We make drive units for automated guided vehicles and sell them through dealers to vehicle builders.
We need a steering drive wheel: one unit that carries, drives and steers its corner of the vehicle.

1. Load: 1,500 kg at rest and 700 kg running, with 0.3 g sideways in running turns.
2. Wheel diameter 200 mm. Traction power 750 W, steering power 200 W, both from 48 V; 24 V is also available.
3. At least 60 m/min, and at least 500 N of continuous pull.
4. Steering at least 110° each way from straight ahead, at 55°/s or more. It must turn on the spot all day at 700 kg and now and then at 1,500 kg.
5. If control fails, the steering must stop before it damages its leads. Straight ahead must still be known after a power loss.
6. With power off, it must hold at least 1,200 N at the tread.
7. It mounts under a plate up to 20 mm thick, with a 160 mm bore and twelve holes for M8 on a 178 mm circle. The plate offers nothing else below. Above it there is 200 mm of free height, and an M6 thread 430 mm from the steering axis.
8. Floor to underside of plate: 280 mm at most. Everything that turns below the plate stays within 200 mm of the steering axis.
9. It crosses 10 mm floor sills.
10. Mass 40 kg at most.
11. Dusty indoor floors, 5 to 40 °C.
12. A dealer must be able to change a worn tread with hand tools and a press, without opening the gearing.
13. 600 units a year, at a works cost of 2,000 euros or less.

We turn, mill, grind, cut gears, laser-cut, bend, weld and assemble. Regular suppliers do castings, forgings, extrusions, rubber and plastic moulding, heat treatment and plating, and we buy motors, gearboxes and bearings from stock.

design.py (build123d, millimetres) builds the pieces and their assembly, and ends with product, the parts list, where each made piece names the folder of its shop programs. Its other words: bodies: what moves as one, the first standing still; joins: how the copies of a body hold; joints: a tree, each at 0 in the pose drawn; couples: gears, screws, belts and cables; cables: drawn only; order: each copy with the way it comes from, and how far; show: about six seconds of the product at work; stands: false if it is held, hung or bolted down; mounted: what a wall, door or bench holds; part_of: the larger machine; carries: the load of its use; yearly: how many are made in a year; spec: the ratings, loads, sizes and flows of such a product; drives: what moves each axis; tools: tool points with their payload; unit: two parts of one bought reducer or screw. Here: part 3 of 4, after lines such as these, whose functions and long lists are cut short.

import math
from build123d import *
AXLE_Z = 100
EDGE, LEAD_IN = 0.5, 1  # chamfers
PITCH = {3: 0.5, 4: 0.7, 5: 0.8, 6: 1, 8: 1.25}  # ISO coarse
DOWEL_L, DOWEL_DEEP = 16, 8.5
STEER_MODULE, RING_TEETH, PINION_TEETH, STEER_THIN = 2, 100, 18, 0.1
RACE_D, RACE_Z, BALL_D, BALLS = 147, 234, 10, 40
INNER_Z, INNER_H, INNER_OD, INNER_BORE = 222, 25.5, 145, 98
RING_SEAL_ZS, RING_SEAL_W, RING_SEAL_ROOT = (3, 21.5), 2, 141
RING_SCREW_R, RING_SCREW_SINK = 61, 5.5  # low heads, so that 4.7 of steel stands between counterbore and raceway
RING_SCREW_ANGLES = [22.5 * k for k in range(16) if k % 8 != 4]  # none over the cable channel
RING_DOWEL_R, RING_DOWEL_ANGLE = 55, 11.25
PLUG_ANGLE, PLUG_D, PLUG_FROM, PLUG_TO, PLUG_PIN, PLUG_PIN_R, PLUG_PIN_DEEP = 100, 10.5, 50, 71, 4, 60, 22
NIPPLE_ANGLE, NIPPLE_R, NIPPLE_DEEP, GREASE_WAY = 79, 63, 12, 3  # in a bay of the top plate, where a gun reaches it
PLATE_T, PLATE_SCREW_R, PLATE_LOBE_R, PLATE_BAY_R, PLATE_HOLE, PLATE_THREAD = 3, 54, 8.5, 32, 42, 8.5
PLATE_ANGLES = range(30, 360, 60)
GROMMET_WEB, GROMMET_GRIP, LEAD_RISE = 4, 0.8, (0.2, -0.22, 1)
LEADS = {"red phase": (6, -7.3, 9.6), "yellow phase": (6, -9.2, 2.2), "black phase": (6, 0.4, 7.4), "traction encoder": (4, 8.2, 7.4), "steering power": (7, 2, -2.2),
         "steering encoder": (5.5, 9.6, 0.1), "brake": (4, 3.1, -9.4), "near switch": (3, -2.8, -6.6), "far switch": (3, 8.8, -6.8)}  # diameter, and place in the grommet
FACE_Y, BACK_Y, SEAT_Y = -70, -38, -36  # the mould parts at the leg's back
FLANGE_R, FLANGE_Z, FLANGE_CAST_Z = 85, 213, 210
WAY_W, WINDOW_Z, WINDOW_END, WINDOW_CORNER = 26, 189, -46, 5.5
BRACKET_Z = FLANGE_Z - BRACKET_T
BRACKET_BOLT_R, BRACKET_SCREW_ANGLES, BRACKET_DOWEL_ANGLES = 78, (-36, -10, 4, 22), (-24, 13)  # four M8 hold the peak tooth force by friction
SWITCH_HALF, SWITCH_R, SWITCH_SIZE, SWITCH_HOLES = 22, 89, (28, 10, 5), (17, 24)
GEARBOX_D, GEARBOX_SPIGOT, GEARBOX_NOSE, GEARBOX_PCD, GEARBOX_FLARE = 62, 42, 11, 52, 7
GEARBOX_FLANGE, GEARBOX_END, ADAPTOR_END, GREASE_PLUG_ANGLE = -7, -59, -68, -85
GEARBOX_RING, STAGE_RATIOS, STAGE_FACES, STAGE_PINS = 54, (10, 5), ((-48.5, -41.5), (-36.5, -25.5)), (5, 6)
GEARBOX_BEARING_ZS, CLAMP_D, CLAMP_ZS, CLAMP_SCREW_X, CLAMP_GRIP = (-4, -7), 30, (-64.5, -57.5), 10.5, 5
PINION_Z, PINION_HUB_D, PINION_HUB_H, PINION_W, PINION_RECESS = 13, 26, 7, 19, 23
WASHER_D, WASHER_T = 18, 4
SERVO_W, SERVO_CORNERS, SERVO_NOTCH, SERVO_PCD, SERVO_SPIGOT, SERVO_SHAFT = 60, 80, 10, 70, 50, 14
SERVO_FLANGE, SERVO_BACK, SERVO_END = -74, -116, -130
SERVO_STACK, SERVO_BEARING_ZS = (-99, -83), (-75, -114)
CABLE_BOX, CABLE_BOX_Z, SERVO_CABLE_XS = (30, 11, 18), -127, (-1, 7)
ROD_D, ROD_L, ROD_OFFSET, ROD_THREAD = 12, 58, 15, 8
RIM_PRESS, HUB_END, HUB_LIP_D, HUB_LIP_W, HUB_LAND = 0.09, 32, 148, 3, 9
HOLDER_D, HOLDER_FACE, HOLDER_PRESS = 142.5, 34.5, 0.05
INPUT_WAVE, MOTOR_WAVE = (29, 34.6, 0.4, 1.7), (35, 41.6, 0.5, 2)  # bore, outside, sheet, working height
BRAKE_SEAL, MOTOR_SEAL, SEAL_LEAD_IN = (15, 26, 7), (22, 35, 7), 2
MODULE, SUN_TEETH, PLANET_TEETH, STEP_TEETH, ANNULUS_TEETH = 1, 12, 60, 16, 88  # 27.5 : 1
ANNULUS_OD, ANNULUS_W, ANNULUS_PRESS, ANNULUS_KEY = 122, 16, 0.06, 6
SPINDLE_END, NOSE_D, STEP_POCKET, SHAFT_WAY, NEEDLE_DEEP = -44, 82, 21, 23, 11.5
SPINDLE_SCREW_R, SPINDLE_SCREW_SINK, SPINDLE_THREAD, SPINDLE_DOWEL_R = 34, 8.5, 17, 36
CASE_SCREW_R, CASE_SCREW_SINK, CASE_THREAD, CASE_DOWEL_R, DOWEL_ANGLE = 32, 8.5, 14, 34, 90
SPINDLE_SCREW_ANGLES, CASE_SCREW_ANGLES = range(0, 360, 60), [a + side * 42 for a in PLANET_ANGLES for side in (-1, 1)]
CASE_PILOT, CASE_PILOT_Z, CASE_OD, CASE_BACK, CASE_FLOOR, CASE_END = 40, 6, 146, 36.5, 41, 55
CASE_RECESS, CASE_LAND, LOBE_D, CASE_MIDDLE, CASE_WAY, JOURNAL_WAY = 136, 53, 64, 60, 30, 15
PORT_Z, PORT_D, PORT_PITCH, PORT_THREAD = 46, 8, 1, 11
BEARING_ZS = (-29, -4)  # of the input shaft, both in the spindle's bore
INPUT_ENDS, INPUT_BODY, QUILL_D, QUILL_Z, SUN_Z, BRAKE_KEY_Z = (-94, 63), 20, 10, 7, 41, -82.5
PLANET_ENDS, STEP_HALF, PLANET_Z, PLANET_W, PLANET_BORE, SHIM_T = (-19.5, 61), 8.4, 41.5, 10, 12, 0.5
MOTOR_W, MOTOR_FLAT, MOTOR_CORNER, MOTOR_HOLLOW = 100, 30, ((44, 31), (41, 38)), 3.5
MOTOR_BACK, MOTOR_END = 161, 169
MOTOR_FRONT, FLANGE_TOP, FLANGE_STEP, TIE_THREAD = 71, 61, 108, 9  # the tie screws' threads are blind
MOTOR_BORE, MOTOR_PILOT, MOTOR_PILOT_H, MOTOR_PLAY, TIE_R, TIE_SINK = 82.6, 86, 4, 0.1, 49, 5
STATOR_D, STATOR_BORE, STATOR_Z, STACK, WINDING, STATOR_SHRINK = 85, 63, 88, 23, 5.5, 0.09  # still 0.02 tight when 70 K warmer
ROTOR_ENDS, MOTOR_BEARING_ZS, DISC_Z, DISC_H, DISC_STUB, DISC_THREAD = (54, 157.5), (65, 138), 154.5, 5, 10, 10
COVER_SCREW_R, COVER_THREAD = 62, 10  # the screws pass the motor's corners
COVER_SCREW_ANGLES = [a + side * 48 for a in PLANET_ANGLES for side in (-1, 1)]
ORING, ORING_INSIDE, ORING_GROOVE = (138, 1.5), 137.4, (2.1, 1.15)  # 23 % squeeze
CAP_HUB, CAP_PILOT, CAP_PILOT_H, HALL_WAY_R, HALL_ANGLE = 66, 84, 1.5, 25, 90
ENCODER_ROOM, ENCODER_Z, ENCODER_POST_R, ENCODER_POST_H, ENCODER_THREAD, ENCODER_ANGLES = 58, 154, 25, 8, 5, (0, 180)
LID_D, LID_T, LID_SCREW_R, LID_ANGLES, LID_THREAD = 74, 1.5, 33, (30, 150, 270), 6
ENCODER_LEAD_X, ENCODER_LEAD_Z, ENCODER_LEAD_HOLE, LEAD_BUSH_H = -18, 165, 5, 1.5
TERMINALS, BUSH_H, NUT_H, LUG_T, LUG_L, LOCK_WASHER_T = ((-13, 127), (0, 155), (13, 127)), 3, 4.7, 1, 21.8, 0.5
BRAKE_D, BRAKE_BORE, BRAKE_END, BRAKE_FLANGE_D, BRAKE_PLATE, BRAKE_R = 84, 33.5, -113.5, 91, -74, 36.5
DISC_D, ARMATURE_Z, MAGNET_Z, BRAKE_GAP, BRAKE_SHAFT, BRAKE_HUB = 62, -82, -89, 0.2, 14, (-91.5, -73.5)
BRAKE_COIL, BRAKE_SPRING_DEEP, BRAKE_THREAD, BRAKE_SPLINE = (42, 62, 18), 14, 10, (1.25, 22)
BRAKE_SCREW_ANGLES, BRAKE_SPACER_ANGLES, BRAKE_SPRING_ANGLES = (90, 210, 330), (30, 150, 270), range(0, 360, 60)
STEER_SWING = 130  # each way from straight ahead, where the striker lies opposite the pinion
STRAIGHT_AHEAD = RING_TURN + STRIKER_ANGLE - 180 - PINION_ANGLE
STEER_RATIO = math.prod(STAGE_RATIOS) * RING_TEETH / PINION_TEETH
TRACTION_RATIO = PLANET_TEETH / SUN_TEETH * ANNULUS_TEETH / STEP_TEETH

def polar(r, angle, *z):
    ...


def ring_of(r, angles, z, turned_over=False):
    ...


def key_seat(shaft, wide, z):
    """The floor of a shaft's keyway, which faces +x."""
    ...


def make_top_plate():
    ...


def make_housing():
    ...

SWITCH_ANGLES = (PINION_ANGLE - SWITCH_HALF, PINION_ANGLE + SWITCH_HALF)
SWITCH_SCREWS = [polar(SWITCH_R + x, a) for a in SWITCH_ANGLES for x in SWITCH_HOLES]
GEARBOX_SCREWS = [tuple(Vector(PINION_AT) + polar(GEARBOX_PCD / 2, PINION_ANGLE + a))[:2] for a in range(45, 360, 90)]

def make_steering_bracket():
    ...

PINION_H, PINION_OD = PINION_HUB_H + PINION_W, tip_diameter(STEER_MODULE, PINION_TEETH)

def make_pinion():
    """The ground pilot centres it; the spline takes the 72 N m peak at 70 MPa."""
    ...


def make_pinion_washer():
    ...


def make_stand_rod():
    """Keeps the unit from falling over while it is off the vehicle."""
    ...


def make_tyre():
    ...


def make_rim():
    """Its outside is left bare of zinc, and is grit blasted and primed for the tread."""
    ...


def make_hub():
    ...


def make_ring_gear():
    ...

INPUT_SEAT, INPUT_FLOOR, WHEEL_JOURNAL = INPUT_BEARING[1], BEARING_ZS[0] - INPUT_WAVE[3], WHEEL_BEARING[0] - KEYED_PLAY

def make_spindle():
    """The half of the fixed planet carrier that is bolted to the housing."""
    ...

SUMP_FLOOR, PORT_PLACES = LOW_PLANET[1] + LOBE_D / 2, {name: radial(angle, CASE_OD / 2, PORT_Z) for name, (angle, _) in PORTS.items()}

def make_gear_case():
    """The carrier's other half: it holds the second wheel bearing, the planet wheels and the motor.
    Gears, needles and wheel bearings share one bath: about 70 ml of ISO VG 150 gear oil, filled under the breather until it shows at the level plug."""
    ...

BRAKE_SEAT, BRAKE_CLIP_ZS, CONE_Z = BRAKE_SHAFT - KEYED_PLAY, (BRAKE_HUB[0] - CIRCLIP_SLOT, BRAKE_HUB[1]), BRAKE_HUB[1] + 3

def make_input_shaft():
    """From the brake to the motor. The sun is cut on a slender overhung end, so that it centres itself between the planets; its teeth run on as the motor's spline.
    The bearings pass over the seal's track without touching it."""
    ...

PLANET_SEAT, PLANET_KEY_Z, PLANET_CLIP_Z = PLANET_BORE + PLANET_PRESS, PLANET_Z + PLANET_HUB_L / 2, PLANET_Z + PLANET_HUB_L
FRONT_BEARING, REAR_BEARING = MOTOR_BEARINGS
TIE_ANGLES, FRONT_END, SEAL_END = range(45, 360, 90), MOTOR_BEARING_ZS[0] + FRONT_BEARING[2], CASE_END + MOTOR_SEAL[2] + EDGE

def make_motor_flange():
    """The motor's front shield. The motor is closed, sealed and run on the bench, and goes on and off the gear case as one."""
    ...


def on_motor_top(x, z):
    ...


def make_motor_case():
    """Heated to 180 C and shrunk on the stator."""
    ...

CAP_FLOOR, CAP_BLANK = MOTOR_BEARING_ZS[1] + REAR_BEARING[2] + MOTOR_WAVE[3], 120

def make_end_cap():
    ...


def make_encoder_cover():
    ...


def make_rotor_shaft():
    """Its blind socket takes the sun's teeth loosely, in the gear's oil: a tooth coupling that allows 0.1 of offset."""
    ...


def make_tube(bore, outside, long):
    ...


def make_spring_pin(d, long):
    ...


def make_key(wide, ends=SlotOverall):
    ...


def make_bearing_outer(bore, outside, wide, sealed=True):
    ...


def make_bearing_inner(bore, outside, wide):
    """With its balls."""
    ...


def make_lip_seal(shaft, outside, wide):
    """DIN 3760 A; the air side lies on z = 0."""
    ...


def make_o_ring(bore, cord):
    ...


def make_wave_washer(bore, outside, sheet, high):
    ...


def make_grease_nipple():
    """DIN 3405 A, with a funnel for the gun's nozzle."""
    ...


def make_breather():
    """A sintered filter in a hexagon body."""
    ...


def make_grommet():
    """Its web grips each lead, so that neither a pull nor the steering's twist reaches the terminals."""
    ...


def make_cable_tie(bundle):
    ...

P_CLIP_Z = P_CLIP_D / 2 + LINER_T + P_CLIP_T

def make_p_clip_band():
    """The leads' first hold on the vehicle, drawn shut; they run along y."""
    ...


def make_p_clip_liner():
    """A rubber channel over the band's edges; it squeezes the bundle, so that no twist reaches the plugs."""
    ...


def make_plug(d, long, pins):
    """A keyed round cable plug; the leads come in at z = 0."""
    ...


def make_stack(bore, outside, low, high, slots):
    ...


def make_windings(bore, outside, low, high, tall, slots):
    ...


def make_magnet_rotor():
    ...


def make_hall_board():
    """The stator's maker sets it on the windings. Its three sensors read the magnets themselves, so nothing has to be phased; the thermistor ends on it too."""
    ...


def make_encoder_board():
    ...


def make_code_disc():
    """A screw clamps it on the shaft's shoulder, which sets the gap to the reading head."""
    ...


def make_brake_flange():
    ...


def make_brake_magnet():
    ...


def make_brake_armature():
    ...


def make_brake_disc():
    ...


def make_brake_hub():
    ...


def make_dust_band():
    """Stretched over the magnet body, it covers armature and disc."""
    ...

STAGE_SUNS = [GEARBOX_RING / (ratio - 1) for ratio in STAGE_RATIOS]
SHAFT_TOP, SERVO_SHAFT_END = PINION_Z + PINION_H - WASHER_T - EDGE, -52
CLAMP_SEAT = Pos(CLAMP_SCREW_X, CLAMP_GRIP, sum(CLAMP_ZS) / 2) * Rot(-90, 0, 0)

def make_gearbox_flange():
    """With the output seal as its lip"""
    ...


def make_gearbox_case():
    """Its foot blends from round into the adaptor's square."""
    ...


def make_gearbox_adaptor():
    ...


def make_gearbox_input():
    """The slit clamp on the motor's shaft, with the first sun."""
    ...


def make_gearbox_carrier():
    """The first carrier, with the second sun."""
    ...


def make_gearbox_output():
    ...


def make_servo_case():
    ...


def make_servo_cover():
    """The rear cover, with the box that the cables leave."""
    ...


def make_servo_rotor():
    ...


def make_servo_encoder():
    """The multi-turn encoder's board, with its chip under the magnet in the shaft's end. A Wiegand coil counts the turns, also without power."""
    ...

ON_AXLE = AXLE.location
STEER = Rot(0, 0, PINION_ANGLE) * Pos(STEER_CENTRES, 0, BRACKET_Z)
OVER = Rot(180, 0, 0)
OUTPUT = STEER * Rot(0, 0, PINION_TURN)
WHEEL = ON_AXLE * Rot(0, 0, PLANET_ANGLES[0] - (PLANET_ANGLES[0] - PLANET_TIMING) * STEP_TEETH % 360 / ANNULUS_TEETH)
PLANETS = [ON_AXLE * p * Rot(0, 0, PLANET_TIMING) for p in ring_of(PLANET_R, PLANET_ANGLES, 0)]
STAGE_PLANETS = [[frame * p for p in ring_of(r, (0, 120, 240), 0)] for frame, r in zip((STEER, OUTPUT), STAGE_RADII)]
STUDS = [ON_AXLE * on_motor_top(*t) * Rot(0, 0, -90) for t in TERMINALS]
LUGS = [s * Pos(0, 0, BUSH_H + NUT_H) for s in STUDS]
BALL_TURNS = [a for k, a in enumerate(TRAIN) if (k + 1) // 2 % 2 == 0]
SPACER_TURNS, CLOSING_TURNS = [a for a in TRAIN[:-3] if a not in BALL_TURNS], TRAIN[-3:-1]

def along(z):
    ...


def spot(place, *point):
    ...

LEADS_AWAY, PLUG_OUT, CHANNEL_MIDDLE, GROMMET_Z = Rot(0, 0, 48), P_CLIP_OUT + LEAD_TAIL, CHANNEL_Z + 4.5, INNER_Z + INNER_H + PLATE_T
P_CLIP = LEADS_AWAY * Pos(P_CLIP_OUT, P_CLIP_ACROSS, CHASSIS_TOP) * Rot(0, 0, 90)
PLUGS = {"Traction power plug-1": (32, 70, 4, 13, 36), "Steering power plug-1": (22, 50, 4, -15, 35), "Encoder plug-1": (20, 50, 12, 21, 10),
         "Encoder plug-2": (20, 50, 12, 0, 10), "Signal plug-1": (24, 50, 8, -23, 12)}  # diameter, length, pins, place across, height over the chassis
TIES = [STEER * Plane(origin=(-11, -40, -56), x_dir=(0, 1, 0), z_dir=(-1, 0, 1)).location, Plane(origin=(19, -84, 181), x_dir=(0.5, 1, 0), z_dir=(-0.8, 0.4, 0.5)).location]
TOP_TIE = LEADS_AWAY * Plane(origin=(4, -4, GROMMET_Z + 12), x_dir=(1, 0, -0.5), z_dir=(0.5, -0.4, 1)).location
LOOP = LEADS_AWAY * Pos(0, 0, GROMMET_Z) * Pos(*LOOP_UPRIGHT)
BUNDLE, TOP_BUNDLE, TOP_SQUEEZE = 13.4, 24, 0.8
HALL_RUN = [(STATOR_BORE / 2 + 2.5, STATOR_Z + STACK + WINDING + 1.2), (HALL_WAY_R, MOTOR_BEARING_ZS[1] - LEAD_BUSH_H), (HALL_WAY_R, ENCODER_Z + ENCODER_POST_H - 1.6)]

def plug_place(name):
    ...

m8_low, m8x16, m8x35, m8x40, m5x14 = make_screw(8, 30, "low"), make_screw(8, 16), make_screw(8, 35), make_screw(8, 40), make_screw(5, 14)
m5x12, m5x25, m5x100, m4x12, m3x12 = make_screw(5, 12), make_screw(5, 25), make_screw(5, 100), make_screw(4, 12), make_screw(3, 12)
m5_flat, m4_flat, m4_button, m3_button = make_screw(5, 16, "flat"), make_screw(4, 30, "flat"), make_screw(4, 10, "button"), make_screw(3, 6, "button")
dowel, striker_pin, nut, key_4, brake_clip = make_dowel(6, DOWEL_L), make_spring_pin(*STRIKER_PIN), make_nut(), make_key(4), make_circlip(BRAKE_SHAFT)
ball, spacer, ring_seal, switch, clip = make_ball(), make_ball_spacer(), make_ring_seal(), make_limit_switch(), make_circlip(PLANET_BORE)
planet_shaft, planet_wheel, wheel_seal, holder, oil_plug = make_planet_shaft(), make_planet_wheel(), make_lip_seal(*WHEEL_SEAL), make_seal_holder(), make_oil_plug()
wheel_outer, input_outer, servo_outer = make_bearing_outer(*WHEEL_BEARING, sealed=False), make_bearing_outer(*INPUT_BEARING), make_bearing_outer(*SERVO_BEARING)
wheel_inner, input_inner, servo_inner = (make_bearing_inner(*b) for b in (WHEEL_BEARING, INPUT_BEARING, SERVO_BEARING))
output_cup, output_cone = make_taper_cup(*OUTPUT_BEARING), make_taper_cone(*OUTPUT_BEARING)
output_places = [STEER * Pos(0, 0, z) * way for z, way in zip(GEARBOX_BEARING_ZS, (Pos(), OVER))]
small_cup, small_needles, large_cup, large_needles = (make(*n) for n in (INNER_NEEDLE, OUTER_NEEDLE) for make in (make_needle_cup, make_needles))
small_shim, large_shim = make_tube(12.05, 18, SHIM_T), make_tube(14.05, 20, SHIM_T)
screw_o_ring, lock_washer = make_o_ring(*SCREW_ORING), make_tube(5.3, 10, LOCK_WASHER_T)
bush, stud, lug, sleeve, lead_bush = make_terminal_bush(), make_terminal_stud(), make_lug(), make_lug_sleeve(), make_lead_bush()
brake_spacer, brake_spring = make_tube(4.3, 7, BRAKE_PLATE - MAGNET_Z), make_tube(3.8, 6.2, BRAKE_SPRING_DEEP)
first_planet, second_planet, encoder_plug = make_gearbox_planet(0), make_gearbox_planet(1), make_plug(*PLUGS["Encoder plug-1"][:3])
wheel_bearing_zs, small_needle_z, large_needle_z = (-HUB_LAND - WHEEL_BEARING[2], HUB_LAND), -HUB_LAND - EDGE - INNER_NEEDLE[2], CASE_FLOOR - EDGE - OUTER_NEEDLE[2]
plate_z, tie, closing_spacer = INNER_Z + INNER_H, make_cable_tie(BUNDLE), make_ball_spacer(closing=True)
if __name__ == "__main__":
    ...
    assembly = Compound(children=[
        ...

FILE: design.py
        Pos(*polar(PLUG_PIN_R, PLUG_ANGLE, INNER_Z + 1)) * make_spring_pin(PLUG_PIN, 20),  # Plug pin-1
        *[Pos(0, 0, INNER_Z + z) * ring_seal for z in RING_SEAL_ZS],  # Ring seal
        Rot(0, 0, NIPPLE_ANGLE) * Pos(NIPPLE_R, 0, plate_z) * make_grease_nipple(),  # Grease nipple-1
        *[p * m8_low for p in ring_of(RING_SCREW_R, RING_SCREW_ANGLES, plate_z - RING_SCREW_SINK)],  # Ring screw
        Pos(0, 0, plate_z) * make_top_plate(),  # Top plate-1
        *[p * m4_button for p in ring_of(PLATE_SCREW_R, PLATE_ANGLES, plate_z + PLATE_T)],  # Plate screw
        LEADS_AWAY * Pos(0, 0, plate_z) * make_grommet(),  # Grommet-1
        Pos(0, 0, 0) * make_housing(),  # Housing-1
        Pos(*polar(RING_DOWEL_R, RING_DOWEL_ANGLE, INNER_Z - DOWEL_L / 2)) * dowel,  # Dowel-1
        ON_AXLE * Pos(*polar(SPINDLE_DOWEL_R, DOWEL_ANGLE, SEAT_Y - DOWEL_L / 2)) * dowel,  # Dowel-2
        ON_AXLE * Pos(*polar(CASE_DOWEL_R, DOWEL_ANGLE, HUB_LAND - DOWEL_L / 2)) * dowel,  # Dowel-3

        Pos(0, 0, BRACKET_Z) * make_steering_bracket(),  # Steering bracket-1
        *[p * dowel for p in ring_of(BRACKET_BOLT_R, BRACKET_DOWEL_ANGLES, BRACKET_Z + EDGE)],  # Bracket dowel
        *[p * m8x16 for p in ring_of(BRACKET_BOLT_R, BRACKET_SCREW_ANGLES, BRACKET_Z, True)],  # Bracket screw
        *[Rot(0, 0, a) * Pos(SWITCH_R, 0, FLANGE_Z) * switch for a in SWITCH_ANGLES],  # Limit switch
        *[Pos(*p, FLANGE_Z + SWITCH_SIZE[2]) * m3x12 for p in SWITCH_SCREWS],  # Switch screw
        *[Pos(*p, FLANGE_Z) * m5x14 for p in GEARBOX_SCREWS],  # Gearbox screw
        STEER * make_gearbox_flange(),  # Gearbox flange-1
        STEER * make_gearbox_case(),  # Gearbox ring case-1
        STEER * make_gearbox_adaptor(),  # Gearbox adaptor-1
        STEER * make_gearbox_input(),  # Gearbox input sun-1
        STEER * CLAMP_SEAT * m3x12,  # Clamp screw-1
        STEER * make_gearbox_carrier(),  # Gearbox first carrier-1
        OUTPUT * make_gearbox_output(),  # Gearbox output carrier-1
        *[p * first_planet for p in STAGE_PLANETS[0]],  # Gearbox first planet
        *[p * second_planet for p in STAGE_PLANETS[1]],  # Gearbox second planet
        *[p * output_cup for p in output_places],  # Gearbox bearing outer
        *[p * output_cone for p in output_places],  # Gearbox bearing inner
        OUTPUT * Pos(0, 0, PINION_Z) * make_pinion(),  # Pinion-1
        OUTPUT * Pos(0, 0, PINION_Z + PINION_H - WASHER_T) * make_pinion_washer(),  # Pinion washer-1
        OUTPUT * Pos(0, 0, PINION_Z + PINION_H) * m5_flat,  # Pinion screw-1
        STEER * make_servo_case(),  # Steering motor case-1
        STEER * make_servo_cover(),  # Steering motor cover-1
        STEER * make_stack(30, 52, *SERVO_STACK, 12),  # Steering stator-1
        STEER * make_windings(30, 52, *SERVO_STACK, 5, 12),  # Steering windings-1
        STEER * make_servo_rotor(),  # Steering rotor-1
        STEER * make_servo_encoder(),  # Steering encoder-1
        *[STEER * Pos(0, 0, z) * servo_outer for z in SERVO_BEARING_ZS],  # Steering motor bearing outer
        *[STEER * Pos(0, 0, z) * servo_inner for z in SERVO_BEARING_ZS],  # Steering motor bearing inner
        *[STEER * p * m5x12 for p in ring_of(SERVO_PCD / 2, TIE_ANGLES, SERVO_FLANGE, True)],  # Steering motor screw
        STEER * Pos(ROD_OFFSET, 0, SERVO_END) * make_stand_rod(),  # Stand rod-1

        WHEEL * make_tyre(),  # Tyre-1
        WHEEL * make_rim(),  # Rim-1
        WHEEL * make_hub(),  # Hub-1
        WHEEL * make_ring_gear(),  # Ring gear-1
        WHEEL * key_seat(ANNULUS_OD, ANNULUS_KEY, 0) * make_key(ANNULUS_KEY, Rectangle),  # Ring gear key-1
        *[along(z) * wheel_outer for z in wheel_bearing_zs],  # Wheel bearing outer
        *[along(z) * wheel_inner for z in wheel_bearing_zs],  # Wheel bearing inner
        *[ON_AXLE * side * holder for side in (OVER, Pos())],  # Seal holder
        *[ON_AXLE * side * Pos(0, 0, -HOLDER_FACE) * wheel_seal for side in (Pos(), OVER)],  # Wheel seal
        ON_AXLE * make_spindle(),  # Spindle-1
        *[ON_AXLE * p * m8x40 for p in ring_of(SPINDLE_SCREW_R, SPINDLE_SCREW_ANGLES, FACE_Y + SPINDLE_SCREW_SINK, True)],  # Spindle screw
        ON_AXLE * make_gear_case(),  # Gear case-1
        *[ON_AXLE * p * m8x35 for p in ring_of(CASE_SCREW_R, CASE_SCREW_ANGLES, CASE_FLOOR - CASE_SCREW_SINK)],  # Case screw
        *[ON_AXLE * PORT_PLACES[name] * oil_plug for name in ("drain", "level")],  # Oil plug
        ON_AXLE * PORT_PLACES["filler"] * make_breather(),  # Breather-1
        ON_AXLE * make_input_shaft(),  # Input shaft-1
        *[along(z) * input_outer for z in BEARING_ZS],  # Input bearing outer
        *[along(z) * input_inner for z in BEARING_ZS],  # Input bearing inner
        along(INPUT_FLOOR) * make_wave_washer(*INPUT_WAVE),  # Input wave washer-1
        along(SPINDLE_END + EDGE) * make_lip_seal(*BRAKE_SEAL),  # Brake side seal-1
        along(SEAL_END) * OVER * make_lip_seal(*MOTOR_SEAL),  # Motor side seal-1
        *[p * planet_shaft for p in PLANETS],  # Planet shaft
        *[p * Pos(0, 0, PLANET_Z) * planet_wheel for p in PLANETS],  # Planet wheel
        *[p * key_seat(PLANET_BORE, 4, PLANET_KEY_Z) * key_4 for p in PLANETS],  # Planet key
        *[p * Pos(0, 0, PLANET_CLIP_Z + 0.05) * clip for p in PLANETS],  # Planet circlip
        *[p * Pos(0, 0, small_needle_z) * small_cup for p in PLANETS],  # Small needle cup
        *[p * Pos(0, 0, small_needle_z) * small_needles for p in PLANETS],  # Small needle cage
        *[p * Pos(0, 0, large_needle_z) * large_cup for p in PLANETS],  # Large needle cup
        *[p * Pos(0, 0, large_needle_z) * large_needles for p in PLANETS],  # Large needle cage
        *[p * Pos(0, 0, -HUB_LAND) * small_shim for p in PLANETS],  # Small thrust washer
        *[p * Pos(0, 0, HUB_LAND - SHIM_T) * large_shim for p in PLANETS],  # Large thrust washer

        ON_AXLE * make_motor_flange(),  # Motor flange-1
        along(CASE_END + ORING_GROOVE[1] / 2) * make_o_ring(*ORING),  # O-ring-1
        *[ON_AXLE * p * screw_o_ring for p in ring_of(COVER_SCREW_R, COVER_SCREW_ANGLES, CASE_LAND + ORING_GROOVE[1] / 2)],  # Screw O-ring

        *[ON_AXLE * p * m5_flat for p in ring_of(COVER_SCREW_R, COVER_SCREW_ANGLES, FLANGE_TOP)],  # Flange screw
        ON_AXLE * make_rotor_shaft(),  # Rotor shaft-1
        ON_AXLE * make_magnet_rotor(),  # Traction rotor-1
        along(MOTOR_BEARING_ZS[0]) * make_bearing_outer(*FRONT_BEARING),  # Drive end bearing outer-1
        along(MOTOR_BEARING_ZS[0]) * make_bearing_inner(*FRONT_BEARING),  # Drive end bearing inner-1
        along(MOTOR_BEARING_ZS[1]) * make_bearing_outer(*REAR_BEARING),  # Motor bearing outer-1
        along(MOTOR_BEARING_ZS[1]) * make_bearing_inner(*REAR_BEARING),  # Motor bearing inner-1
        along(CAP_FLOOR - MOTOR_WAVE[3]) * make_wave_washer(*MOTOR_WAVE),  # Wave washer-1
        ON_AXLE * make_motor_case(),  # Motor case-1
        ON_AXLE * make_stack(STATOR_BORE, STATOR_D, STATOR_Z, STATOR_Z + STACK, 18),  # Traction stator-1
        ON_AXLE * make_windings(STATOR_BORE, STATOR_D, STATOR_Z, STATOR_Z + STACK, WINDING, 18),  # Traction windings-1
        ON_AXLE * Rot(0, 0, HALL_ANGLE) * make_hall_board(),  # Hall board-1
        ON_AXLE * make_end_cap(),  # End cap-1
        *[ON_AXLE * p * m5x100 for p in ring_of(TIE_R, TIE_ANGLES, MOTOR_END - TIE_SINK)],  # Tie screw
        along(DISC_Z) * make_code_disc(),  # Encoder disc-1
        along(DISC_Z + DISC_H) * m4_button,  # Disc screw-1
        along(ENCODER_Z) * make_encoder_board(),  # Encoder board-1
        *[ON_AXLE * p * m3x12 for p in ring_of(ENCODER_POST_R, ENCODER_ANGLES, ENCODER_Z + ENCODER_POST_H)],  # Encoder screw
        ON_AXLE * on_motor_top(ENCODER_LEAD_X, ENCODER_LEAD_Z) * lead_bush,  # Lead bush-1
        ON_AXLE * Pos(*polar(HALL_WAY_R, HALL_ANGLE, MOTOR_BEARING_ZS[1])) * OVER * lead_bush,  # Lead bush-2
        ON_AXLE * Pos(*polar(HALL_WAY_R, HALL_ANGLE, ENCODER_Z)) * lead_bush,  # Lead bush-3
        along(MOTOR_END) * make_encoder_cover(),  # Encoder cover-1
        *[ON_AXLE * p * m3_button for p in ring_of(LID_SCREW_R, LID_ANGLES, MOTOR_END + LID_T)],  # Cover screw
        *[s * bush for s in STUDS],  # Terminal bush
        *[s * stud for s in STUDS],  # Terminal stud
        *[s * Pos(0, 0, z) * nut for z in (BUSH_H, BUSH_H + NUT_H + LUG_T + LOCK_WASHER_T) for s in STUDS],  # Terminal nut
        *[p * lug for p in LUGS],  # Cable lug
        *[p * Pos(0, 0, LUG_T) * lock_washer for p in LUGS],  # Terminal washer
        *[p * sleeve for p in LUGS[::2]],  # Lug sleeve
        LUGS[1] * sleeve,  # Yellow lug sleeve-1

        ON_AXLE * key_seat(BRAKE_SHAFT, 5, BRAKE_KEY_Z) * make_key(5),  # Shaft key-1
        ON_AXLE * make_brake_hub(),  # Brake hub-1
        *[along(z + 0.05) * brake_clip for z in BRAKE_CLIP_ZS],  # Brake circlip
        ON_AXLE * make_brake_flange(),  # Brake flange-1
        ON_AXLE * make_brake_disc(),  # Brake disc-1
        ON_AXLE * make_brake_armature(),  # Brake armature-1
        ON_AXLE * make_brake_magnet(),  # Brake magnet body-1
        along(MAGNET_Z - BRAKE_COIL[2]) * make_tube(*BRAKE_COIL[:2], BRAKE_COIL[2] - EDGE),  # Brake coil-1
        *[ON_AXLE * p * brake_spacer for p in ring_of(BRAKE_R, BRAKE_SPACER_ANGLES, MAGNET_Z)],  # Brake spacer
        *[ON_AXLE * p * brake_spring for p in ring_of(BRAKE_R, BRAKE_SPRING_ANGLES, MAGNET_Z - BRAKE_SPRING_DEEP)],  # Brake spring
        *[ON_AXLE * p * m4_flat for p in ring_of(BRAKE_R, BRAKE_SPACER_ANGLES, FACE_Y)],  # Brake body screw
        *[ON_AXLE * p * m4x12 for p in ring_of(BRAKE_R, BRAKE_SCREW_ANGLES, BRAKE_PLATE, True)],  # Brake mounting screw
        ON_AXLE * make_dust_band(),  # Dust band-1

        *[place * tie for place in TIES],  # Cable tie
        TOP_TIE * Rot(0, 0, -90) * make_cable_tie(TOP_BUNDLE),  # Bundle tie-1
        P_CLIP * make_p_clip_band(),  # P-clip band-1
        P_CLIP * make_p_clip_liner(),  # P-clip liner-1
        plug_place("Traction power plug-1") * make_plug(*PLUGS["Traction power plug-1"][:3]),  # Traction power plug-1
        plug_place("Steering power plug-1") * make_plug(*PLUGS["Steering power plug-1"][:3]),  # Steering power plug-1
        *[plug_place(name) * encoder_plug for name in ("Encoder plug-1", "Encoder plug-2")],  # Encoder plug
        plug_place("Signal plug-1") * make_plug(*PLUGS["Signal plug-1"][:3]),  # Signal plug-1
    ])


# ======== The product
def made(name, material, finish):
    return {name: {"folder": name.lower().replace(" ", "_"), "material": material, "finish": finish}}


def standard(size, finish=None):
    return {"bought": size} | ({"finish": finish} if finish else {})


def bought(name, material, finish, grams, **more):
    return {"bought": name, "material": material, "finish": finish, "grams": grams, **more}


def thread(m, start, end, male=False):
    return {"male": male, "d": m, "pitch": PITCH[m], "from": list(start), "to": list(end)}


def threads(m, r, angles, start, end, male=False):
    return [thread(m, polar(r, a, start), polar(r, a, end), male) for a in angles]


def each(count, *names):
    return [f"{name}-{k}" for name in names for k in range(1, count + 1)]


def one(*names):
    return each(1, *names)


def pair(name, k):
    return [f"{name} outer-{k}", f"{name} inner-{k}"]


def put(copies, way=None, travel=30, **more):
    return {"put": copies, **({"from": list(way), "travel": travel} if way else {}), **more}


def group(name, way, travel, *steps):
    return [{"group": name, "steps": list(steps)}, put(["@" + name], way, travel)]


def hinge(name, on, moves, place, **more):
    return {"name": name, "type": "hinge", "on": on, "moves": moves, "at": list(spot(place, 0, 0, 0)), "axis": list(way_of(place, 0, 0, 1)), **more}


def way_of(place, *way):
    return spot(Rot(*place.orientation), *way)


def load_race(turn):
    """A ball or spacer goes in through the plug's hole and is pushed round the race."""
    name, turns = next(kind for kind in (("Ball", BALL_TURNS), ("Ball spacer", SPACER_TURNS), ("Closing spacer", CLOSING_TURNS)) if turn in kind[1])
    swing = {"turn": {"at": [0, 0, RACE_Z], "axis": [0, 0, 1], "angle": -turn if turn <= 180 else 360 - turn}} if turn else {}
    return put([f"{name}-{turns.index(turn) + 1}"], path=[list(polar(-40, PLUG_ANGLE, 0)), [0, 0, 30]], **swing)


def cable(d, finish, steered, fixed=()):
    """Each point is (x, y, z), or that and its direction; without one it lies on the arc through its neighbours."""
    points = [(body, *(p if len(p) == 2 else (p, None))) for body, run in (("steered", steered), ("ring", fixed)) for p in run]
    heading = lambda k: sum(((step := Vector(points[j + 1][1]) - points[j][1]) / step.length**2 for j in (k - 1, k)), Vector())
    return {"d": d, "finish": finish, "through": [[body, [round(v, 1) for v in at], [round(v, 3) for v in Vector(way or heading(k)).normalized()]]
                                                  for k, (body, at, way) in enumerate(points)]}


def lead(name, finish, run, across, layer, plug, pin=(0, 0)):
    """A lead from its own run on the steered link, up through grommet and tie, free to its place in the clip, and on to its plug."""
    d, *grommet = LEADS[name]
    rise = (spot(LEADS_AWAY, *grommet, GROMMET_Z), way_of(LEADS_AWAY, *LEAD_RISE))
    x, y = TOP_SQUEEZE * grommet[0] + 1, TOP_SQUEEZE * grommet[1] - 1
    upright = (spot(LOOP, x, y, -x), ABOVE)  # the leads on the outside of the bend rise further
    held = [(at, way_of(LEADS_AWAY, 1, 0, 0)) for at in (spot(P_CLIP, across, 0, P_CLIP_Z + layer), spot(plug_place(plug), *pin, 0))]
    return cable(d, finish, [*run, rise, *tied(x, y, [TOP_TIE]), upright], held)


def phase_run(k, lane):
    start = spot(LUGS[k], LUG_L - 8, 0, 2.8)
    return [(start, MINUS_Y), ((start[0] * 0.9, 95, 165), (0, -1, 0.5)), ((2 * lane + start[0]) / 3, 70, 190), ((lane, 40, CHANNEL_MIDDLE), (0, -1, 0.25))]


def window_run(lane):
    return [((lane, FACE_Y, 197), (-0.25, 0.65, 0.8)), ((lane, WINDOW_END - 2, CHANNEL_MIDDLE + 0.5), (-0.1, 1, 0.45))]


def tied(across, up, ties=TIES):
    return [(spot(tie, across, up, 0), way_of(tie, 0, 0, 1)) for tie in ties]


def servo_exit(k):
    return spot(STEER, SERVO_CABLE_XS[k], -SERVO_W / 2 - 6, CABLE_BOX_Z + CABLE_BOX[2]), ABOVE


def switch_run(k):
    """Out of the switch and down round the bracket's edge, away from the gearbox."""
    place, side = Rot(0, 0, SWITCH_ANGLES[k]) * Pos(SWITCH_R + SWITCH_SIZE[0], 0, FLANGE_Z + SWITCH_SIZE[2] / 2), (-1, 1)[k]
    return [(spot(place, 0, 0, 0), way_of(place, 1, 0, 0)), (spot(place, 12, 7 * side, -8), way_of(place, 0, side, -1))]


ABOVE, BELOW, PLUS_Y, MINUS_Y = (0, 0, 1), (0, 0, -1), (0, 1, 0), (0, -1, 0)
GEARBOX = "planetary gearbox 62 mm, two stages, 50 : 1, 40 N m rated, 80 N m peak, taper roller output bearings 32904, splined shaft W16 x 0.8"
SERVO = "servo motor 60 mm, 200 W, 48 V, 5.1 A, 0.64 N m, 3000 rpm, multi-turn absolute encoder without battery"
FRAMELESS = "frameless motor 85 x 23, bore 51, 750 W, 48 V, 19 A, 2.4 N m, 3000 rpm, Hall sensors and thermistor"
BRAKE = "spring-applied brake 6 N m, 24 V, 20 W, 84 mm, with flange and captive screws"
ENCODER = "incremental kit encoder, 2500 lines, 5 V, bore 10, with a socket for Hall sensors and thermistor"
TERMINAL, LUG = "insulated feed-through terminal M5, 60 A", "crimp ring terminal M5, 4-6 mm2"
HK1210, HK1412 = "needle roller bearing HK1210, caged, 6.4 kN", "needle roller bearing HK1412, caged, 9 kN"
B6003, B6004, B6005 = (f"deep groove ball bearing {size}" for size in ("6003-2RS, 17 x 35 x 10", "6004-2RS, 20 x 42 x 12", "6005-2RS, 25 x 47 x 12"))
B61919 = "deep groove ball bearing 61919 C4, open, 95 x 130 x 18, 33.8 kN, 33.5 kN static"  # 15000 h under 1500 kg; 0.3 g sideways puts 20 kN on one
LEAD_CLIP = "P-clip 18 mm, band 15 wide, rubber-lined steel, M6"
PORT_STEM = thread(PORT_D, (0, 0, 0), (0, 0, -PORT_D), True) | {"pitch": PORT_PITCH}
BLACK, BRIGHT, BLACK_ALUMINIUM = "blackened steel", "bright steel", "black anodised"

GEARBOX_PARTS = [*one("Gearbox flange", "Gearbox ring case", "Gearbox adaptor", "Gearbox input sun", "Clamp screw", "Gearbox first carrier", "Gearbox output carrier"),
                 *each(3, "Gearbox first planet", "Gearbox second planet"), *each(2, "Gearbox bearing outer", "Gearbox bearing inner")]
SERVO_PARTS = [*one("Steering motor case", "Steering motor cover", "Steering stator", "Steering windings", "Steering rotor", "Steering encoder"),
               *each(2, "Steering motor bearing outer", "Steering motor bearing inner")]
BRAKE_PARTS = [*one("Brake flange", "Brake disc", "Brake armature", "Brake magnet body", "Brake coil"), *each(6, "Brake spring"),
               *each(3, "Brake spacer", "Brake body screw", "Brake mounting screw")]
TURNING = {
    "wheel": [*one("Tyre", "Rim", "Hub", "Ring gear", "Ring gear key"), *each(2, "Wheel bearing outer", "Seal holder", "Wheel seal")],
    **{f"planet {k}": [f"{name}-{k}" for name in ("Planet shaft", "Planet wheel", "Planet key", "Planet circlip", "Small needle cage", "Large needle cage")] for k in (1, 2, 3)},
    "traction rotor": [*one("Input shaft", "Rotor shaft", "Traction rotor", "Encoder disc", "Disc screw", "Brake hub", "Brake disc", "Shaft key", "Drive end bearing inner", "Motor bearing inner"),
                       *each(2, "Input bearing inner", "Brake circlip")],
    "pinion": [*one("Gearbox output carrier", "Pinion", "Pinion washer", "Pinion screw"), *each(2, "Gearbox bearing inner")],
    "gearbox carrier": one("Gearbox first carrier"),
    **{f"{stage} planet {k}": [f"Gearbox {stage} planet-{k}"] for stage in ("first", "second") for k in (1, 2, 3)},
    "steering rotor": [*one("Steering rotor", "Gearbox input sun", "Clamp screw"), *each(2, "Steering motor bearing inner")],
}
STEERED = [
    *one("Housing", "Inner ring", "Loading plug", "Plug pin", "Grease nipple", "Top plate", "Grommet", "Steering bracket", "Stand rod", "Spindle", "Gear case", "Brake side seal",
         "Motor side seal", "Motor flange", "O-ring", "Wave washer", "Motor case", "Traction stator", "Traction windings", "End cap", "Encoder board", "Encoder cover",
         "Yellow lug sleeve", "Dust band", "Breather", "Input wave washer", "Drive end bearing outer", "Motor bearing outer", "Hall board", "Bundle tie"),
    *each(2, "Ring seal", "Bracket dowel", "Limit switch", "Wheel bearing inner", "Input bearing outer", "Oil plug", "Encoder screw", "Lug sleeve", "Cable tie"),
    *each(3, "Dowel", "Small needle cup", "Large needle cup", "Small thrust washer", "Large thrust washer", "Cover screw", "Terminal bush", "Terminal stud", "Cable lug", "Terminal washer",
          "Lead bush"),
    *each(4, "Bracket screw", "Switch screw", "Gearbox screw", "Steering motor screw", "Tie screw"), *each(6, "Plate screw", "Spindle screw", "Case screw", "Flange screw", "Screw O-ring", "Terminal nut"),
    *each(len(RING_SCREW_ANGLES), "Ring screw"), *each(BALLS, "Ball"), *each(len(SPACER_TURNS), "Ball spacer"), *each(len(CLOSING_TURNS), "Closing spacer"),
    *[c for c in GEARBOX_PARTS + SERVO_PARTS + BRAKE_PARTS if not any(c in body for body in TURNING.values())]]

product = {
    "name": "AGV steering drive wheel",
    "yearly": 600,
    "part_of": "automated guided vehicle",
    "stands": False,
    "mounted": one("Slewing gear"),
    "pieces": {
        **made("Slewing gear", "alloy steel 42CrMo4", BLACK),
        **made("Inner ring", "alloy steel 42CrMo4", BLACK),
        **made("Loading plug", "steel C45", BLACK),
        **made("Striker", "steel C45", BLACK),
        **made("Top plate", "stainless steel 304", "stainless steel"),
        **made("Housing", "ductile iron", "black paint"),
        **made("Steering bracket", "structural steel S690", BLACK),
        **made("Pinion", "case-hardening steel 16MnCr5", "dark steel"),
        **made("Pinion washer", "steel C45", "zinc steel"),
        **made("Stand rod", "steel C45", "dark grey steel"),
        **made("Tyre", "rubber", "#3a3c70 plastic"),
        **made("Rim", "structural steel S355", "zinc steel"),
        **made("Hub", "steel C45", "zinc steel"),
        **made("Ring gear", "alloy steel 42CrMo4", "steel"),
        **made("Spindle", "alloy steel 42CrMo4", "steel"),
        **made("Gear case", "steel C45", BLACK),
        **made("Input shaft", "case-hardening steel 16MnCr5", "steel"),
        **made("Planet shaft", "case-hardening steel 16MnCr5", "steel"),
        **made("Planet wheel", "case-hardening steel 16MnCr5", "steel"),
        **made("Motor flange", "aluminium 6061-T6", BLACK_ALUMINIUM),
        **made("Motor case", "aluminium 6063-T6", BLACK_ALUMINIUM),
        **made("End cap", "aluminium 6061-T6", BLACK_ALUMINIUM),
        **made("Encoder cover", "aluminium 5052-H32", BLACK_ALUMINIUM),
        **made("Rotor shaft", "steel C45", "steel"),
        **made("Seal holder", "steel C45", "zinc steel"),

        "Striker screw": standard("ISO4762 M5x25", BLACK), "Plate screw": standard("ISO7380 M4x10", BLACK), "Disc screw": standard("ISO7380 M4x10", BLACK),
        "Bracket screw": standard("ISO4762 M8x16", BLACK), "Switch screw": standard("ISO4762 M3x12", BLACK), "Gearbox screw": standard("ISO4762 M5x14", BLACK),
        "Pinion screw": standard("ISO10642 M5x16", BLACK), "Steering motor screw": standard("ISO4762 M5x12", BLACK), "Spindle screw": standard("ISO4762 M8x40", BLACK),
        "Case screw": standard("ISO4762 M8x35", BLACK), "Flange screw": standard("ISO10642 M5x16", BLACK), "Tie screw": standard("ISO4762 M5x100", BLACK),
        "Encoder screw": standard("ISO4762 M3x12"), "Cover screw": standard("ISO7380 M3x6", BLACK), "Terminal nut": standard("ISO4032 M5", "nickel"),
        "Ring screw": bought("low head socket cap screw DIN 7984 M8 x 30, class 010.9", "bolt steel 23MnB4", BLACK, 14, threads=[thread(8, (0, 0, 0), (0, 0, -30), True)]),
        "Dowel": standard("ISO2338 6x16"),
        "Ball": standard("BALL 10"), "O-ring": standard("ORING 138x1.5"), "Screw O-ring": standard("ORING 6x1.5"), "Terminal washer": standard("DIN137 M5", "nickel"),
        "Input bearing outer": bought(B6003, "bearing steel 100Cr6", BRIGHT, 20), "Input bearing inner": bought(B6003, "bearing steel 100Cr6", BRIGHT, 19),
        "Drive end bearing outer": bought(B6005, "bearing steel 100Cr6", BRIGHT, 40), "Drive end bearing inner": bought(B6005, "bearing steel 100Cr6", BRIGHT, 40),
        "Motor bearing outer": bought(B6004, "bearing steel 100Cr6", BRIGHT, 34), "Motor bearing inner": bought(B6004, "bearing steel 100Cr6", BRIGHT, 35),
        "Wheel bearing outer": bought(B61919, "bearing steel 100Cr6", BRIGHT, 285), "Wheel bearing inner": bought(B61919, "bearing steel 100Cr6", BRIGHT, 325),
        "Small needle cup": bought(HK1210, "case-hardened sheet steel", BRIGHT, 2.5), "Small needle cage": bought(HK1210, "bearing steel 100Cr6", BRIGHT, 2.1),
        "Large needle cup": bought(HK1412, "case-hardened sheet steel", BRIGHT, 5.8), "Large needle cage": bought(HK1412, "bearing steel 100Cr6", BRIGHT, 4.7),
        "Small thrust washer": bought("shim ring 12 x 18 x 0.5, steel, DIN 988", "spring steel", "steel", 0.6),
        "Large thrust washer": bought("shim ring 14 x 20 x 0.5, steel, DIN 988", "spring steel", "steel", 0.6),
        "Ball spacer": bought("slewing ring spacer for 10 mm balls", "PA6", "white plastic", 0.1),
        "Closing spacer": bought("slewing ring closing spacer for 10 mm balls", "PA6", "white plastic", 0.1),
        "Bracket dowel": bought("hardened dowel pin 6 m6 x 16, steel, ISO 8734", "hardened steel, 60 HRC", BRIGHT, 3.5),
        "Striker pin": bought("slotted spring pin ISO 8752, heavy, 5 x 12", "spring steel", "blackened spring steel", 1.1),
        "Plug pin": bought("slotted spring pin ISO 8752, heavy, 4 x 20", "spring steel", "blackened spring steel", 1.2),
        "Ring seal": bought("slewing ring lip seal, 141 x 149 x 2, NBR", "rubber NBR", "black rubber", 3.5),
        "Wheel seal": bought("rotary shaft seal 105 x 120 x 7, type A, nbr", "rubber NBR", "black rubber", 42),
        "Brake side seal": bought("rotary shaft seal 15 x 26 x 7, type A, nbr", "rubber NBR", "black rubber", 5.5),
        "Motor side seal": bought("rotary shaft seal 22 x 35 x 7, type A, nbr", "rubber NBR", "black rubber", 9),
        "Oil plug": bought("taper screw plug DIN906 M8x1, steel, hexagon socket 4", "mild steel S235", BLACK, 2.5, threads=[PORT_STEM]),
        "Breather": bought("breather plug M8 x 1, with sintered filter", "brass C360", "brass", 8, threads=[PORT_STEM]),
        "Grease nipple": bought("flush grease nipple M6 x 1, DIN 3405 A", "mild steel S235", BLACK, 1.9, threads=[thread(6, (0, 0, -6.5), (0, 0, 0), True)]),
        "Grommet": bought("slit multi-hole rubber grommet for a 42 mm hole, 3 mm panel, pierced for nine leads", "rubber", "black rubber", 10),
        "Lead bush": bought("rubber cable bush for a 5 mm hole and a 4 mm lead", "rubber", "black rubber", 0.2),
        "Shaft key": bought("parallel key DIN6885 A 5 x 5 x 16, steel C45", "steel C45", BRIGHT, 2.9),
        "Planet key": bought("parallel key DIN6885 A 4 x 4 x 16, steel C45", "steel C45", BRIGHT, 1.9),
        "Ring gear key": bought("square-ended parallel key DIN6885 B 6 x 6 x 16, steel C45", "steel C45", BRIGHT, 4.5),
        "Planet circlip": bought("shaft circlip DIN 471 12 x 1, groove 11.5 x 1.1", "spring steel", "blackened spring steel", 0.5),
        "Brake circlip": bought("shaft circlip DIN 471 14 x 1, groove 13.4 x 1.1", "spring steel", "blackened spring steel", 0.6),
        "Wave washer": bought("wave spring washer for bearing 6004, 41.6 x 35 x 0.5, 75 N", "spring steel", BRIGHT, 1.6, flexible=True),
        "Input wave washer": bought("wave spring washer for bearing 6202, 34.6 x 29 x 0.4, 60 N", "spring steel", BRIGHT, 0.9, flexible=True),
        "Limit switch": bought("flat inductive proximity sensor 28 x 10 x 5, 24 V, PNP, range 2 mm", "zinc", "black plastic", 6),

        "Gearbox flange": bought(GEARBOX, "steel C45", BLACK, 200, threads=threads(5, GEARBOX_PCD / 2, TIE_ANGLES, 0, GEARBOX_FLANGE)),
        "Gearbox ring case": bought(GEARBOX, "alloy steel 42CrMo4", BRIGHT, 330),
        "Gearbox adaptor": bought(GEARBOX, "aluminium 6061-T6", "aluminium", 70, threads=threads(5, SERVO_PCD / 2, TIE_ANGLES, ADAPTOR_END, GEARBOX_END)),
        "Gearbox input sun": bought(GEARBOX, "case-hardening steel 16MnCr5", "steel", 38, threads=[thread(3, spot(CLAMP_SEAT, 0, 0, -CLAMP_GRIP - 0.75), spot(CLAMP_SEAT, 0, 0, -15))]),
        "Clamp screw": bought(GEARBOX, "bolt steel 23MnB4", BLACK, 1, threads=[thread(3, (0, 0, 0), (0, 0, -12), True)]),
        "Gearbox first carrier": bought(GEARBOX, "case-hardening steel 16MnCr5", "steel", 55),
        "Gearbox output carrier": bought(GEARBOX, "case-hardening steel 16MnCr5", "steel", 205, threads=[thread(5, (0, 0, SHAFT_TOP), (0, 0, SHAFT_TOP - 14))]),
        "Gearbox first planet": bought(GEARBOX, "case-hardening steel 16MnCr5", "steel", 23),
        "Gearbox second planet": bought(GEARBOX, "case-hardening steel 16MnCr5", "steel", 25),
        "Gearbox bearing outer": bought(GEARBOX, "bearing steel 100Cr6", BRIGHT, 17), "Gearbox bearing inner": bought(GEARBOX, "bearing steel 100Cr6", BRIGHT, 37),
        "Steering motor case": bought(SERVO, "aluminium 6063-T6", BLACK_ALUMINIUM, 200),
        "Steering motor cover": bought(SERVO, "aluminium A380", "black paint", 125, threads=[thread(6, (ROD_OFFSET, 0, SERVO_END), (ROD_OFFSET, 0, SERVO_END + ROD_THREAD + 2))]),
        "Steering stator": bought(SERVO, "laminated silicon steel", "steel", 150), "Steering windings": bought(SERVO, "copper, potted", "copper", 65),
        "Steering rotor": bought(SERVO, "steel with neodymium magnets", "nickel", 150), "Steering encoder": bought(SERVO, "FR4", "green plastic", 5),
        "Steering motor bearing outer": bought(SERVO, "bearing steel 100Cr6", BRIGHT, 8), "Steering motor bearing inner": bought(SERVO, "bearing steel 100Cr6", BRIGHT, 8),

        "Traction stator": bought(FRAMELESS, "laminated silicon steel", "steel", 291), "Traction windings": bought(FRAMELESS, "copper, potted", "copper", 170),
        "Traction rotor": bought(FRAMELESS, "steel ring with neodymium magnets", "nickel", 191), "Hall board": bought(FRAMELESS, "FR4", "green plastic", 2),
        "Encoder disc": bought(ENCODER, "aluminium 6061-T6", "aluminium", 5), "Encoder board": bought(ENCODER, "FR4", "green plastic", 9),
        "Terminal bush": bought(TERMINAL, "PA6-GF30", "black plastic", 0.8, threads=[thread(8, (0, 0, -9), (0, 0, 0), True)]),
        "Terminal stud": bought(TERMINAL, "brass C360", "nickel", 5, threads=[thread(5, (0, 0, BUSH_H), (0, 0, 16), True)]),
        "Cable lug": bought(LUG, "copper, tinned", "tin", 1.4),
        "Lug sleeve": bought("heat-shrink sleeve 9 / 4.5", "polyolefin", "black plastic", 0.2),
        "Yellow lug sleeve": bought("heat-shrink sleeve 9 / 4.5, yellow", "polyolefin", "#d9ae4a plastic", 0.2),

        "Brake flange": bought(BRAKE, "mild steel S235", "zinc steel", 175),
        "Brake magnet body": bought(BRAKE, "mild steel S235", "zinc steel", 620, threads=threads(4, BRAKE_R, BRAKE_SPACER_ANGLES, MAGNET_Z, MAGNET_Z - 14)),
        "Brake coil": bought(BRAKE, "copper, potted", "copper", 170), "Brake armature": bought(BRAKE, "mild steel S235", "grey steel", 230),
        "Brake disc": bought(BRAKE, "friction lining", "#3a342e plastic", 45), "Brake spacer": bought(BRAKE, "mild steel S235", "zinc steel", 2.8),
        "Brake spring": bought(BRAKE, "spring steel", "steel", 1.2),
        "Brake body screw": bought(BRAKE, "bolt steel 23MnB4", "zinc steel", 3.2, threads=[thread(4, (0, 0, -2.5), (0, 0, -30), True)]),
        "Brake mounting screw": bought(BRAKE, "bolt steel 23MnB4", "zinc steel", 2.1, threads=[thread(4, (0, 0, 0), (0, 0, -12), True)]),
        "Brake hub": bought("splined hub for the 84 mm brake, bore 14, keyway 5", "sintered steel", BRIGHT, 60),
        "Dust band": bought("dust band for the 84 mm brake, NBR", "rubber NBR", "black rubber", 7),

        **{tie: bought("nylon cable tie, 2.5 mm wide, black", "PA6", "black plastic", grams, flexible=True) for tie, grams in (("Cable tie", 0.2), ("Bundle tie", 0.3))},
        "P-clip band": bought(LEAD_CLIP, "zinc steel", "zinc steel", 12.4), "P-clip liner": bought(LEAD_CLIP, "rubber", "black rubber", 2.5, flexible=True),
        "Traction power plug": bought("keyed circular plug, 4 pins, 60 A", "PA6-GF30", "black plastic", 60),
        "Steering power plug": bought("keyed circular plug, 4 pins, 16 A", "PA6-GF30", "black plastic", 25),
        "Encoder plug": bought("keyed circular plug, 12 pins, shielded", "zinc", "nickel", 25),
        "Signal plug": bought("keyed circular plug, 8 pins, 24 V, 5 A", "PA6-GF30", "black plastic", 25),
    },
    "bodies": {"ring": [*one("Slewing gear", "Striker", "P-clip band", "P-clip liner"), *each(2, "Striker screw", "Striker pin"), *PLUGS], "steered": STEERED, **TURNING},
    # Steel screws and the rod go in with medium thread locker. Pins, and the seals' cases, have their interference in their own tolerances.
    "joins": [
        ["Tyre-1", "Rim-1", "overmould"], ["Rim-1", "Hub-1", "press"], ["Ring gear-1", "Hub-1", "press"],
        *[[c, "Hub-1", "press"] for c in each(2, "Wheel bearing outer", "Seal holder")], *[[f"Wheel seal-{k}", f"Seal holder-{k}", "press"] for k in (1, 2)],
        *[[c, "Spindle-1", "press"] for c in [*each(3, "Small needle cup"), "Brake side seal-1", "Dowel-2", "Dowel-3"]],
        *[[c, "Gear case-1", "press"] for c in each(3, "Large needle cup")],
        *[[c, "Input shaft-1", "press"] for c in each(2, "Input bearing inner")],
        *[[f"Planet {piece}-{k}", f"Planet shaft-{k}", how] for piece, how in (("wheel", "press"), ("circlip", "snap")) for k in (1, 2, 3)],
        *[[c, "Input shaft-1", "snap"] for c in each(2, "Brake circlip")], *[[c, host, "press"] for c in each(2, "Striker pin") for host in one("Slewing gear", "Striker")],
        ["Motor side seal-1", "Motor flange-1", "press"], *[[c, "End cap-1", "press"] for c in each(3, "Lead bush")],
        *[[c, "Rotor shaft-1", "press"] for c in one("Drive end bearing inner", "Motor bearing inner")],
        ["Traction rotor-1", "Rotor shaft-1", "glue"], ["Traction stator-1", "Motor case-1", "press"],
        *[[sleeve, f"Cable lug-{k}", "crimp"] for k, sleeve in ((1, "Lug sleeve-1"), (2, "Yellow lug sleeve-1"), (3, "Lug sleeve-2"))],  # heat-shrunk
        *[[c, "Housing-1", "press"] for c in ["Dowel-1", *each(2, "Bracket dowel")]], ["Plug pin-1", "Inner ring-1", "press"], ["Grommet-1", "Top plate-1", "press"],
        ["Gearbox input sun-1", "Steering rotor-1", "clamp"], ["Dust band-1", "Brake magnet body-1", "press"],  # the band is stretched on
    ],
    # The controller steers 130 degrees each way; a switch trips at 142, and the striker's lug meets the bracket at 150.
    # Straight ahead is taught once; the multi-turn encoder keeps it through a loss of power, also if the wheel is pushed round meanwhile.
    "joints": [
        hinge("steering", "ring", "steered", Pos(0, 0, RACE_Z), range=[STRAIGHT_AHEAD - STEER_SWING, STRAIGHT_AHEAD + STEER_SWING]),
        hinge("traction", "steered", "wheel", ON_AXLE),
        *[hinge(f"planet {k}", "steered", f"planet {k}", place) for k, place in enumerate(PLANETS, 1)],
        hinge("traction rotor", "steered", "traction rotor", ON_AXLE),
        hinge("pinion", "steered", "pinion", STEER),
        hinge("gearbox carrier", "steered", "gearbox carrier", STEER),
        *[hinge(f"{stage} planet {k}", carrier, f"{stage} planet {k}", place)
          for stage, carrier, places in zip(("first", "second"), ("gearbox carrier", "pinion"), STAGE_PLANETS) for k, place in enumerate(places, 1)],
        hinge("steering rotor", "steered", "steering rotor", STEER),
    ],
    "couples": [
        *[{"follows": f"planet {k}", "drive": "traction", "ratio": ANNULUS_TEETH / STEP_TEETH, "between": [f"Planet shaft-{k}", "Ring gear-1"]} for k in (1, 2, 3)],
        {"follows": "traction rotor", "drive": "planet 1", "ratio": -PLANET_TEETH / SUN_TEETH, "between": ["Input shaft-1", "Planet wheel-1"]},
        {"follows": "pinion", "drive": "steering", "ratio": RING_TEETH / PINION_TEETH, "between": ["Pinion-1", "Slewing gear-1"]},
        {"follows": "gearbox carrier", "drive": "pinion", "ratio": STAGE_RATIOS[1], "between": ["Gearbox first carrier-1", "Gearbox output carrier-1"], "unit": True},
        {"follows": "steering rotor", "drive": "gearbox carrier", "ratio": STAGE_RATIOS[0], "between": ["Gearbox input sun-1", "Gearbox first carrier-1"], "unit": True},
        *[{"follows": f"{stage} planet {k}", "drive": carrier, "ratio": -2 * GEARBOX_RING / (GEARBOX_RING - sun), "between": [f"Gearbox {stage} planet-{k}", f"Gearbox {holder} carrier-1"], "unit": True}
          for stage, carrier, holder, sun in zip(("first", "second"), ("gearbox carrier", "pinion"), ("first", "output"), STAGE_SUNS) for k in (1, 2, 3)],
    ],
    # Steering: 0.64 N m x 277.8 x 0.9; scrubbing the tyre on the spot takes 85 N m under 700 kg and 180 N m under 1500 kg,
    #   which is 32 N m at the gearbox, and 113 % of the servo's rated torque for the 4 s of a whole swing.
    #   The peak is 72 N m at the gearbox, and 10 kN on its upper bearing, whose static rating is 17 kN.
    # Traction: 2.4 N m x 27.5 x 0.94 pulls 620 N; rolling 1500 kg takes 290 N, and the brake holds 1650 N.
    "drives": [
        {"joint": "steering", "by": ["Steering stator-1", "Steering rotor-1"], "rated": 160, "peak": 400, "speed": round(3000 * 6 / STEER_RATIO)},
        {"joint": "traction", "by": ["Traction stator-1", "Traction rotor-1"], "rated": 62, "peak": 155, "speed": round(3000 * 6 / TRACTION_RATIO), "brake": True},
    ],
    "tools": [{"on": "Spindle-1", "at": [0, 0, AXLE_Z], "payload_kg": 1500}],  # the vehicle's weight, which rests on the ring and passes through both axes
    "carries": [{"on": ["Tyre-1"], "newtons": 14700, "way": list(ABOVE)}],  # 1500 kg at rest, as the floor pushes on the tyre
    # The vehicle holds the two servo drives, the battery and the stop circuit.
    # 48 V from the battery through the vehicle's 63 A fuse, 25 A rated, 65 A peak; each drive limits its motor's current and heat:
    #   traction drive -> traction power plug -> red, yellow and black leads of 6 mm2 -> studs -> stator (19 A, 50 A peak)
    #   steering drive -> steering power plug -> cable of 4 x 1 mm2 -> steering motor (5.1 A, 13 A peak)
    # 5 V from each drive, 0.2 A: encoder plug 1 -> shielded cable -> traction encoder -> inner lead -> Hall board, by which the drive commutates, and thermistor;
    #   encoder plug 2 -> shielded cable -> steering encoder
    # 24 V from the vehicle, 1 A, fused at 2 A, through the signal plug: the traction drive's brake output -> brake coil (20 W);
    #   each limit switch -> the steering drive's input that blocks that direction
    # The vehicle's stop button opens the torque-off inputs of both drives and the brake's circuit, so that the springs stop the wheel.
    # The plugs' crimp contacts come out, so that a lead is drawn through the channel without lifting the ring.
    # The nine leads are fine-stranded, for a twist of 360 degrees a metre each way. The P-clip is screwed down with the wheel straight ahead, and nothing ties the loop.
    "cables": [
        lead("red phase", "#d8303f plastic", phase_run(0, -9.5), 4.3, 4.5, "Traction power plug-1", (-4, 0)),
        lead("yellow phase", "#e8bc3c plastic", phase_run(1, -3.3), -1.5, 6.1, "Traction power plug-1", (2, -3.5)),
        lead("black phase", "black plastic", [*phase_run(2, 2.9), (-4, 17, 224)], 6.1, -1.2, "Traction power plug-1", (2, 3.5)),
        *[cable(2.5, "black plastic", [(spot(stud, 2.5, 0, -12.8), MINUS_Y), (spot(ON_AXLE, x, -36, STATOR_Z + STACK + WINDING), MINUS_Y)]) for stud, (x, _) in zip(STUDS, TERMINALS)],
        cable(LEADS["traction encoder"][0], "black plastic", [(spot(ON_AXLE, *polar(r, HALL_ANGLE, z)), PLUS_Y) for r, z in HALL_RUN]),
        lead("traction encoder", "black rubber", [*[((ENCODER_LEAD_X, ENCODER_LEAD_Z, AXLE_Z + up), ABOVE) for up in (15, MOTOR_W / 2 + LEAD_BUSH_H)], (-15, 165, 161),
             ((-1, 166, 168.5), (1, 0, 0)), ((23, 140, 167), MINUS_Y), (20, 98, 172), (12, 72, 195), ((9, 42, CHANNEL_MIDDLE - 1), (0, -1, 0.35))], 4.2, -5.9, "Encoder plug-1"),
        lead("steering power", "black rubber", [servo_exit(0), *tied(3.4, 0), *window_run(8.8), ((0, -13, 226), (-0.1, 1, 0.7))], -2, -0.4, "Steering power plug-1"),
        lead("steering encoder", "black rubber", [servo_exit(1), *tied(-2.6, -2.8), *window_run(2.2)], -0.5, -6.5, "Encoder plug-2"),
        lead("brake", "black rubber", [((30, -97, 70), (0.75, 0, -0.66)), (52, -95, 63), (70, -84, 60), (75, -65, 60), (63, -52, 70), (52, -62, 87), (49, -86, 107), (55, -103, 126),
             *tied(-2.6, 4.5), *window_run(-3)], -7, 1.9, "Signal plug-1", (-3, 0)),
        lead("near switch", "black rubber", [*switch_run(0), (39, -115, 196), (29, -101, 184), *tied(-5.3, 0.6, TIES[1:]), *window_run(-10.5)],
             -4.7, -5.4, "Signal plug-1", (2, 2.5)),
        lead("far switch", "black rubber", [*switch_run(1), (112, -25, 192), (85, -34, 185), (60, -54, 182), (48, -73, 175), ((33, -80, 171), (-1, -0.2, 0)),
             *tied(1.2, 5.3, TIES[1:]), *window_run(-7)], -6.8, -3, "Signal plug-1", (2, -2.5)),
    ],
    # The case goes over the rotor on a thin plastic sleeve, which is drawn out behind. The brake side seal goes on over a sleeve that covers keyway and grooves.
    # With the brake and the six spindle screws off, wheel, gear and motor leave the housing as one, and the tyred rim is pressed off.
    "order": [
        put(one("Housing")),
        put(["Dowel-1", *each(2, "Bracket dowel")], ABOVE),
        put(one("Steering bracket"), path=[[0, 0, -20], [60, 0, 0]]), put(each(4, "Bracket screw"), BELOW),
        *group("steering drive", BELOW, 60, put(GEARBOX_PARTS), put(SERVO_PARTS, BELOW), put(each(4, "Steering motor screw"), BELOW, 70)),
        put(each(4, "Gearbox screw"), ABOVE), put(one("Pinion"), ABOVE, 40), put(one("Pinion washer"), ABOVE), put(one("Pinion screw"), ABOVE),
        put(each(2, "Limit switch"), ABOVE), put(each(4, "Switch screw"), ABOVE),

        *group("spindle", PLUS_Y, 140, put(one("Spindle")), put(each(3, "Small needle cup", "Small needle cage"), PLUS_Y, 40),
               put(["Dowel-3"], PLUS_Y), put(["Dowel-2"], MINUS_Y)),

        put(each(6, "Spindle screw"), MINUS_Y, 50), put(one("Input wave washer"), PLUS_Y, 50),
        *group("input shaft", PLUS_Y, 190, put(one("Input shaft")), put(pair("Input bearing", 1), MINUS_Y, 80), put(pair("Input bearing", 2), PLUS_Y, 80)),
        put(one("Brake side seal"), MINUS_Y, 65), put(each(3, "Small thrust washer"), PLUS_Y, 110), put(each(3, "Planet shaft"), PLUS_Y, 110),
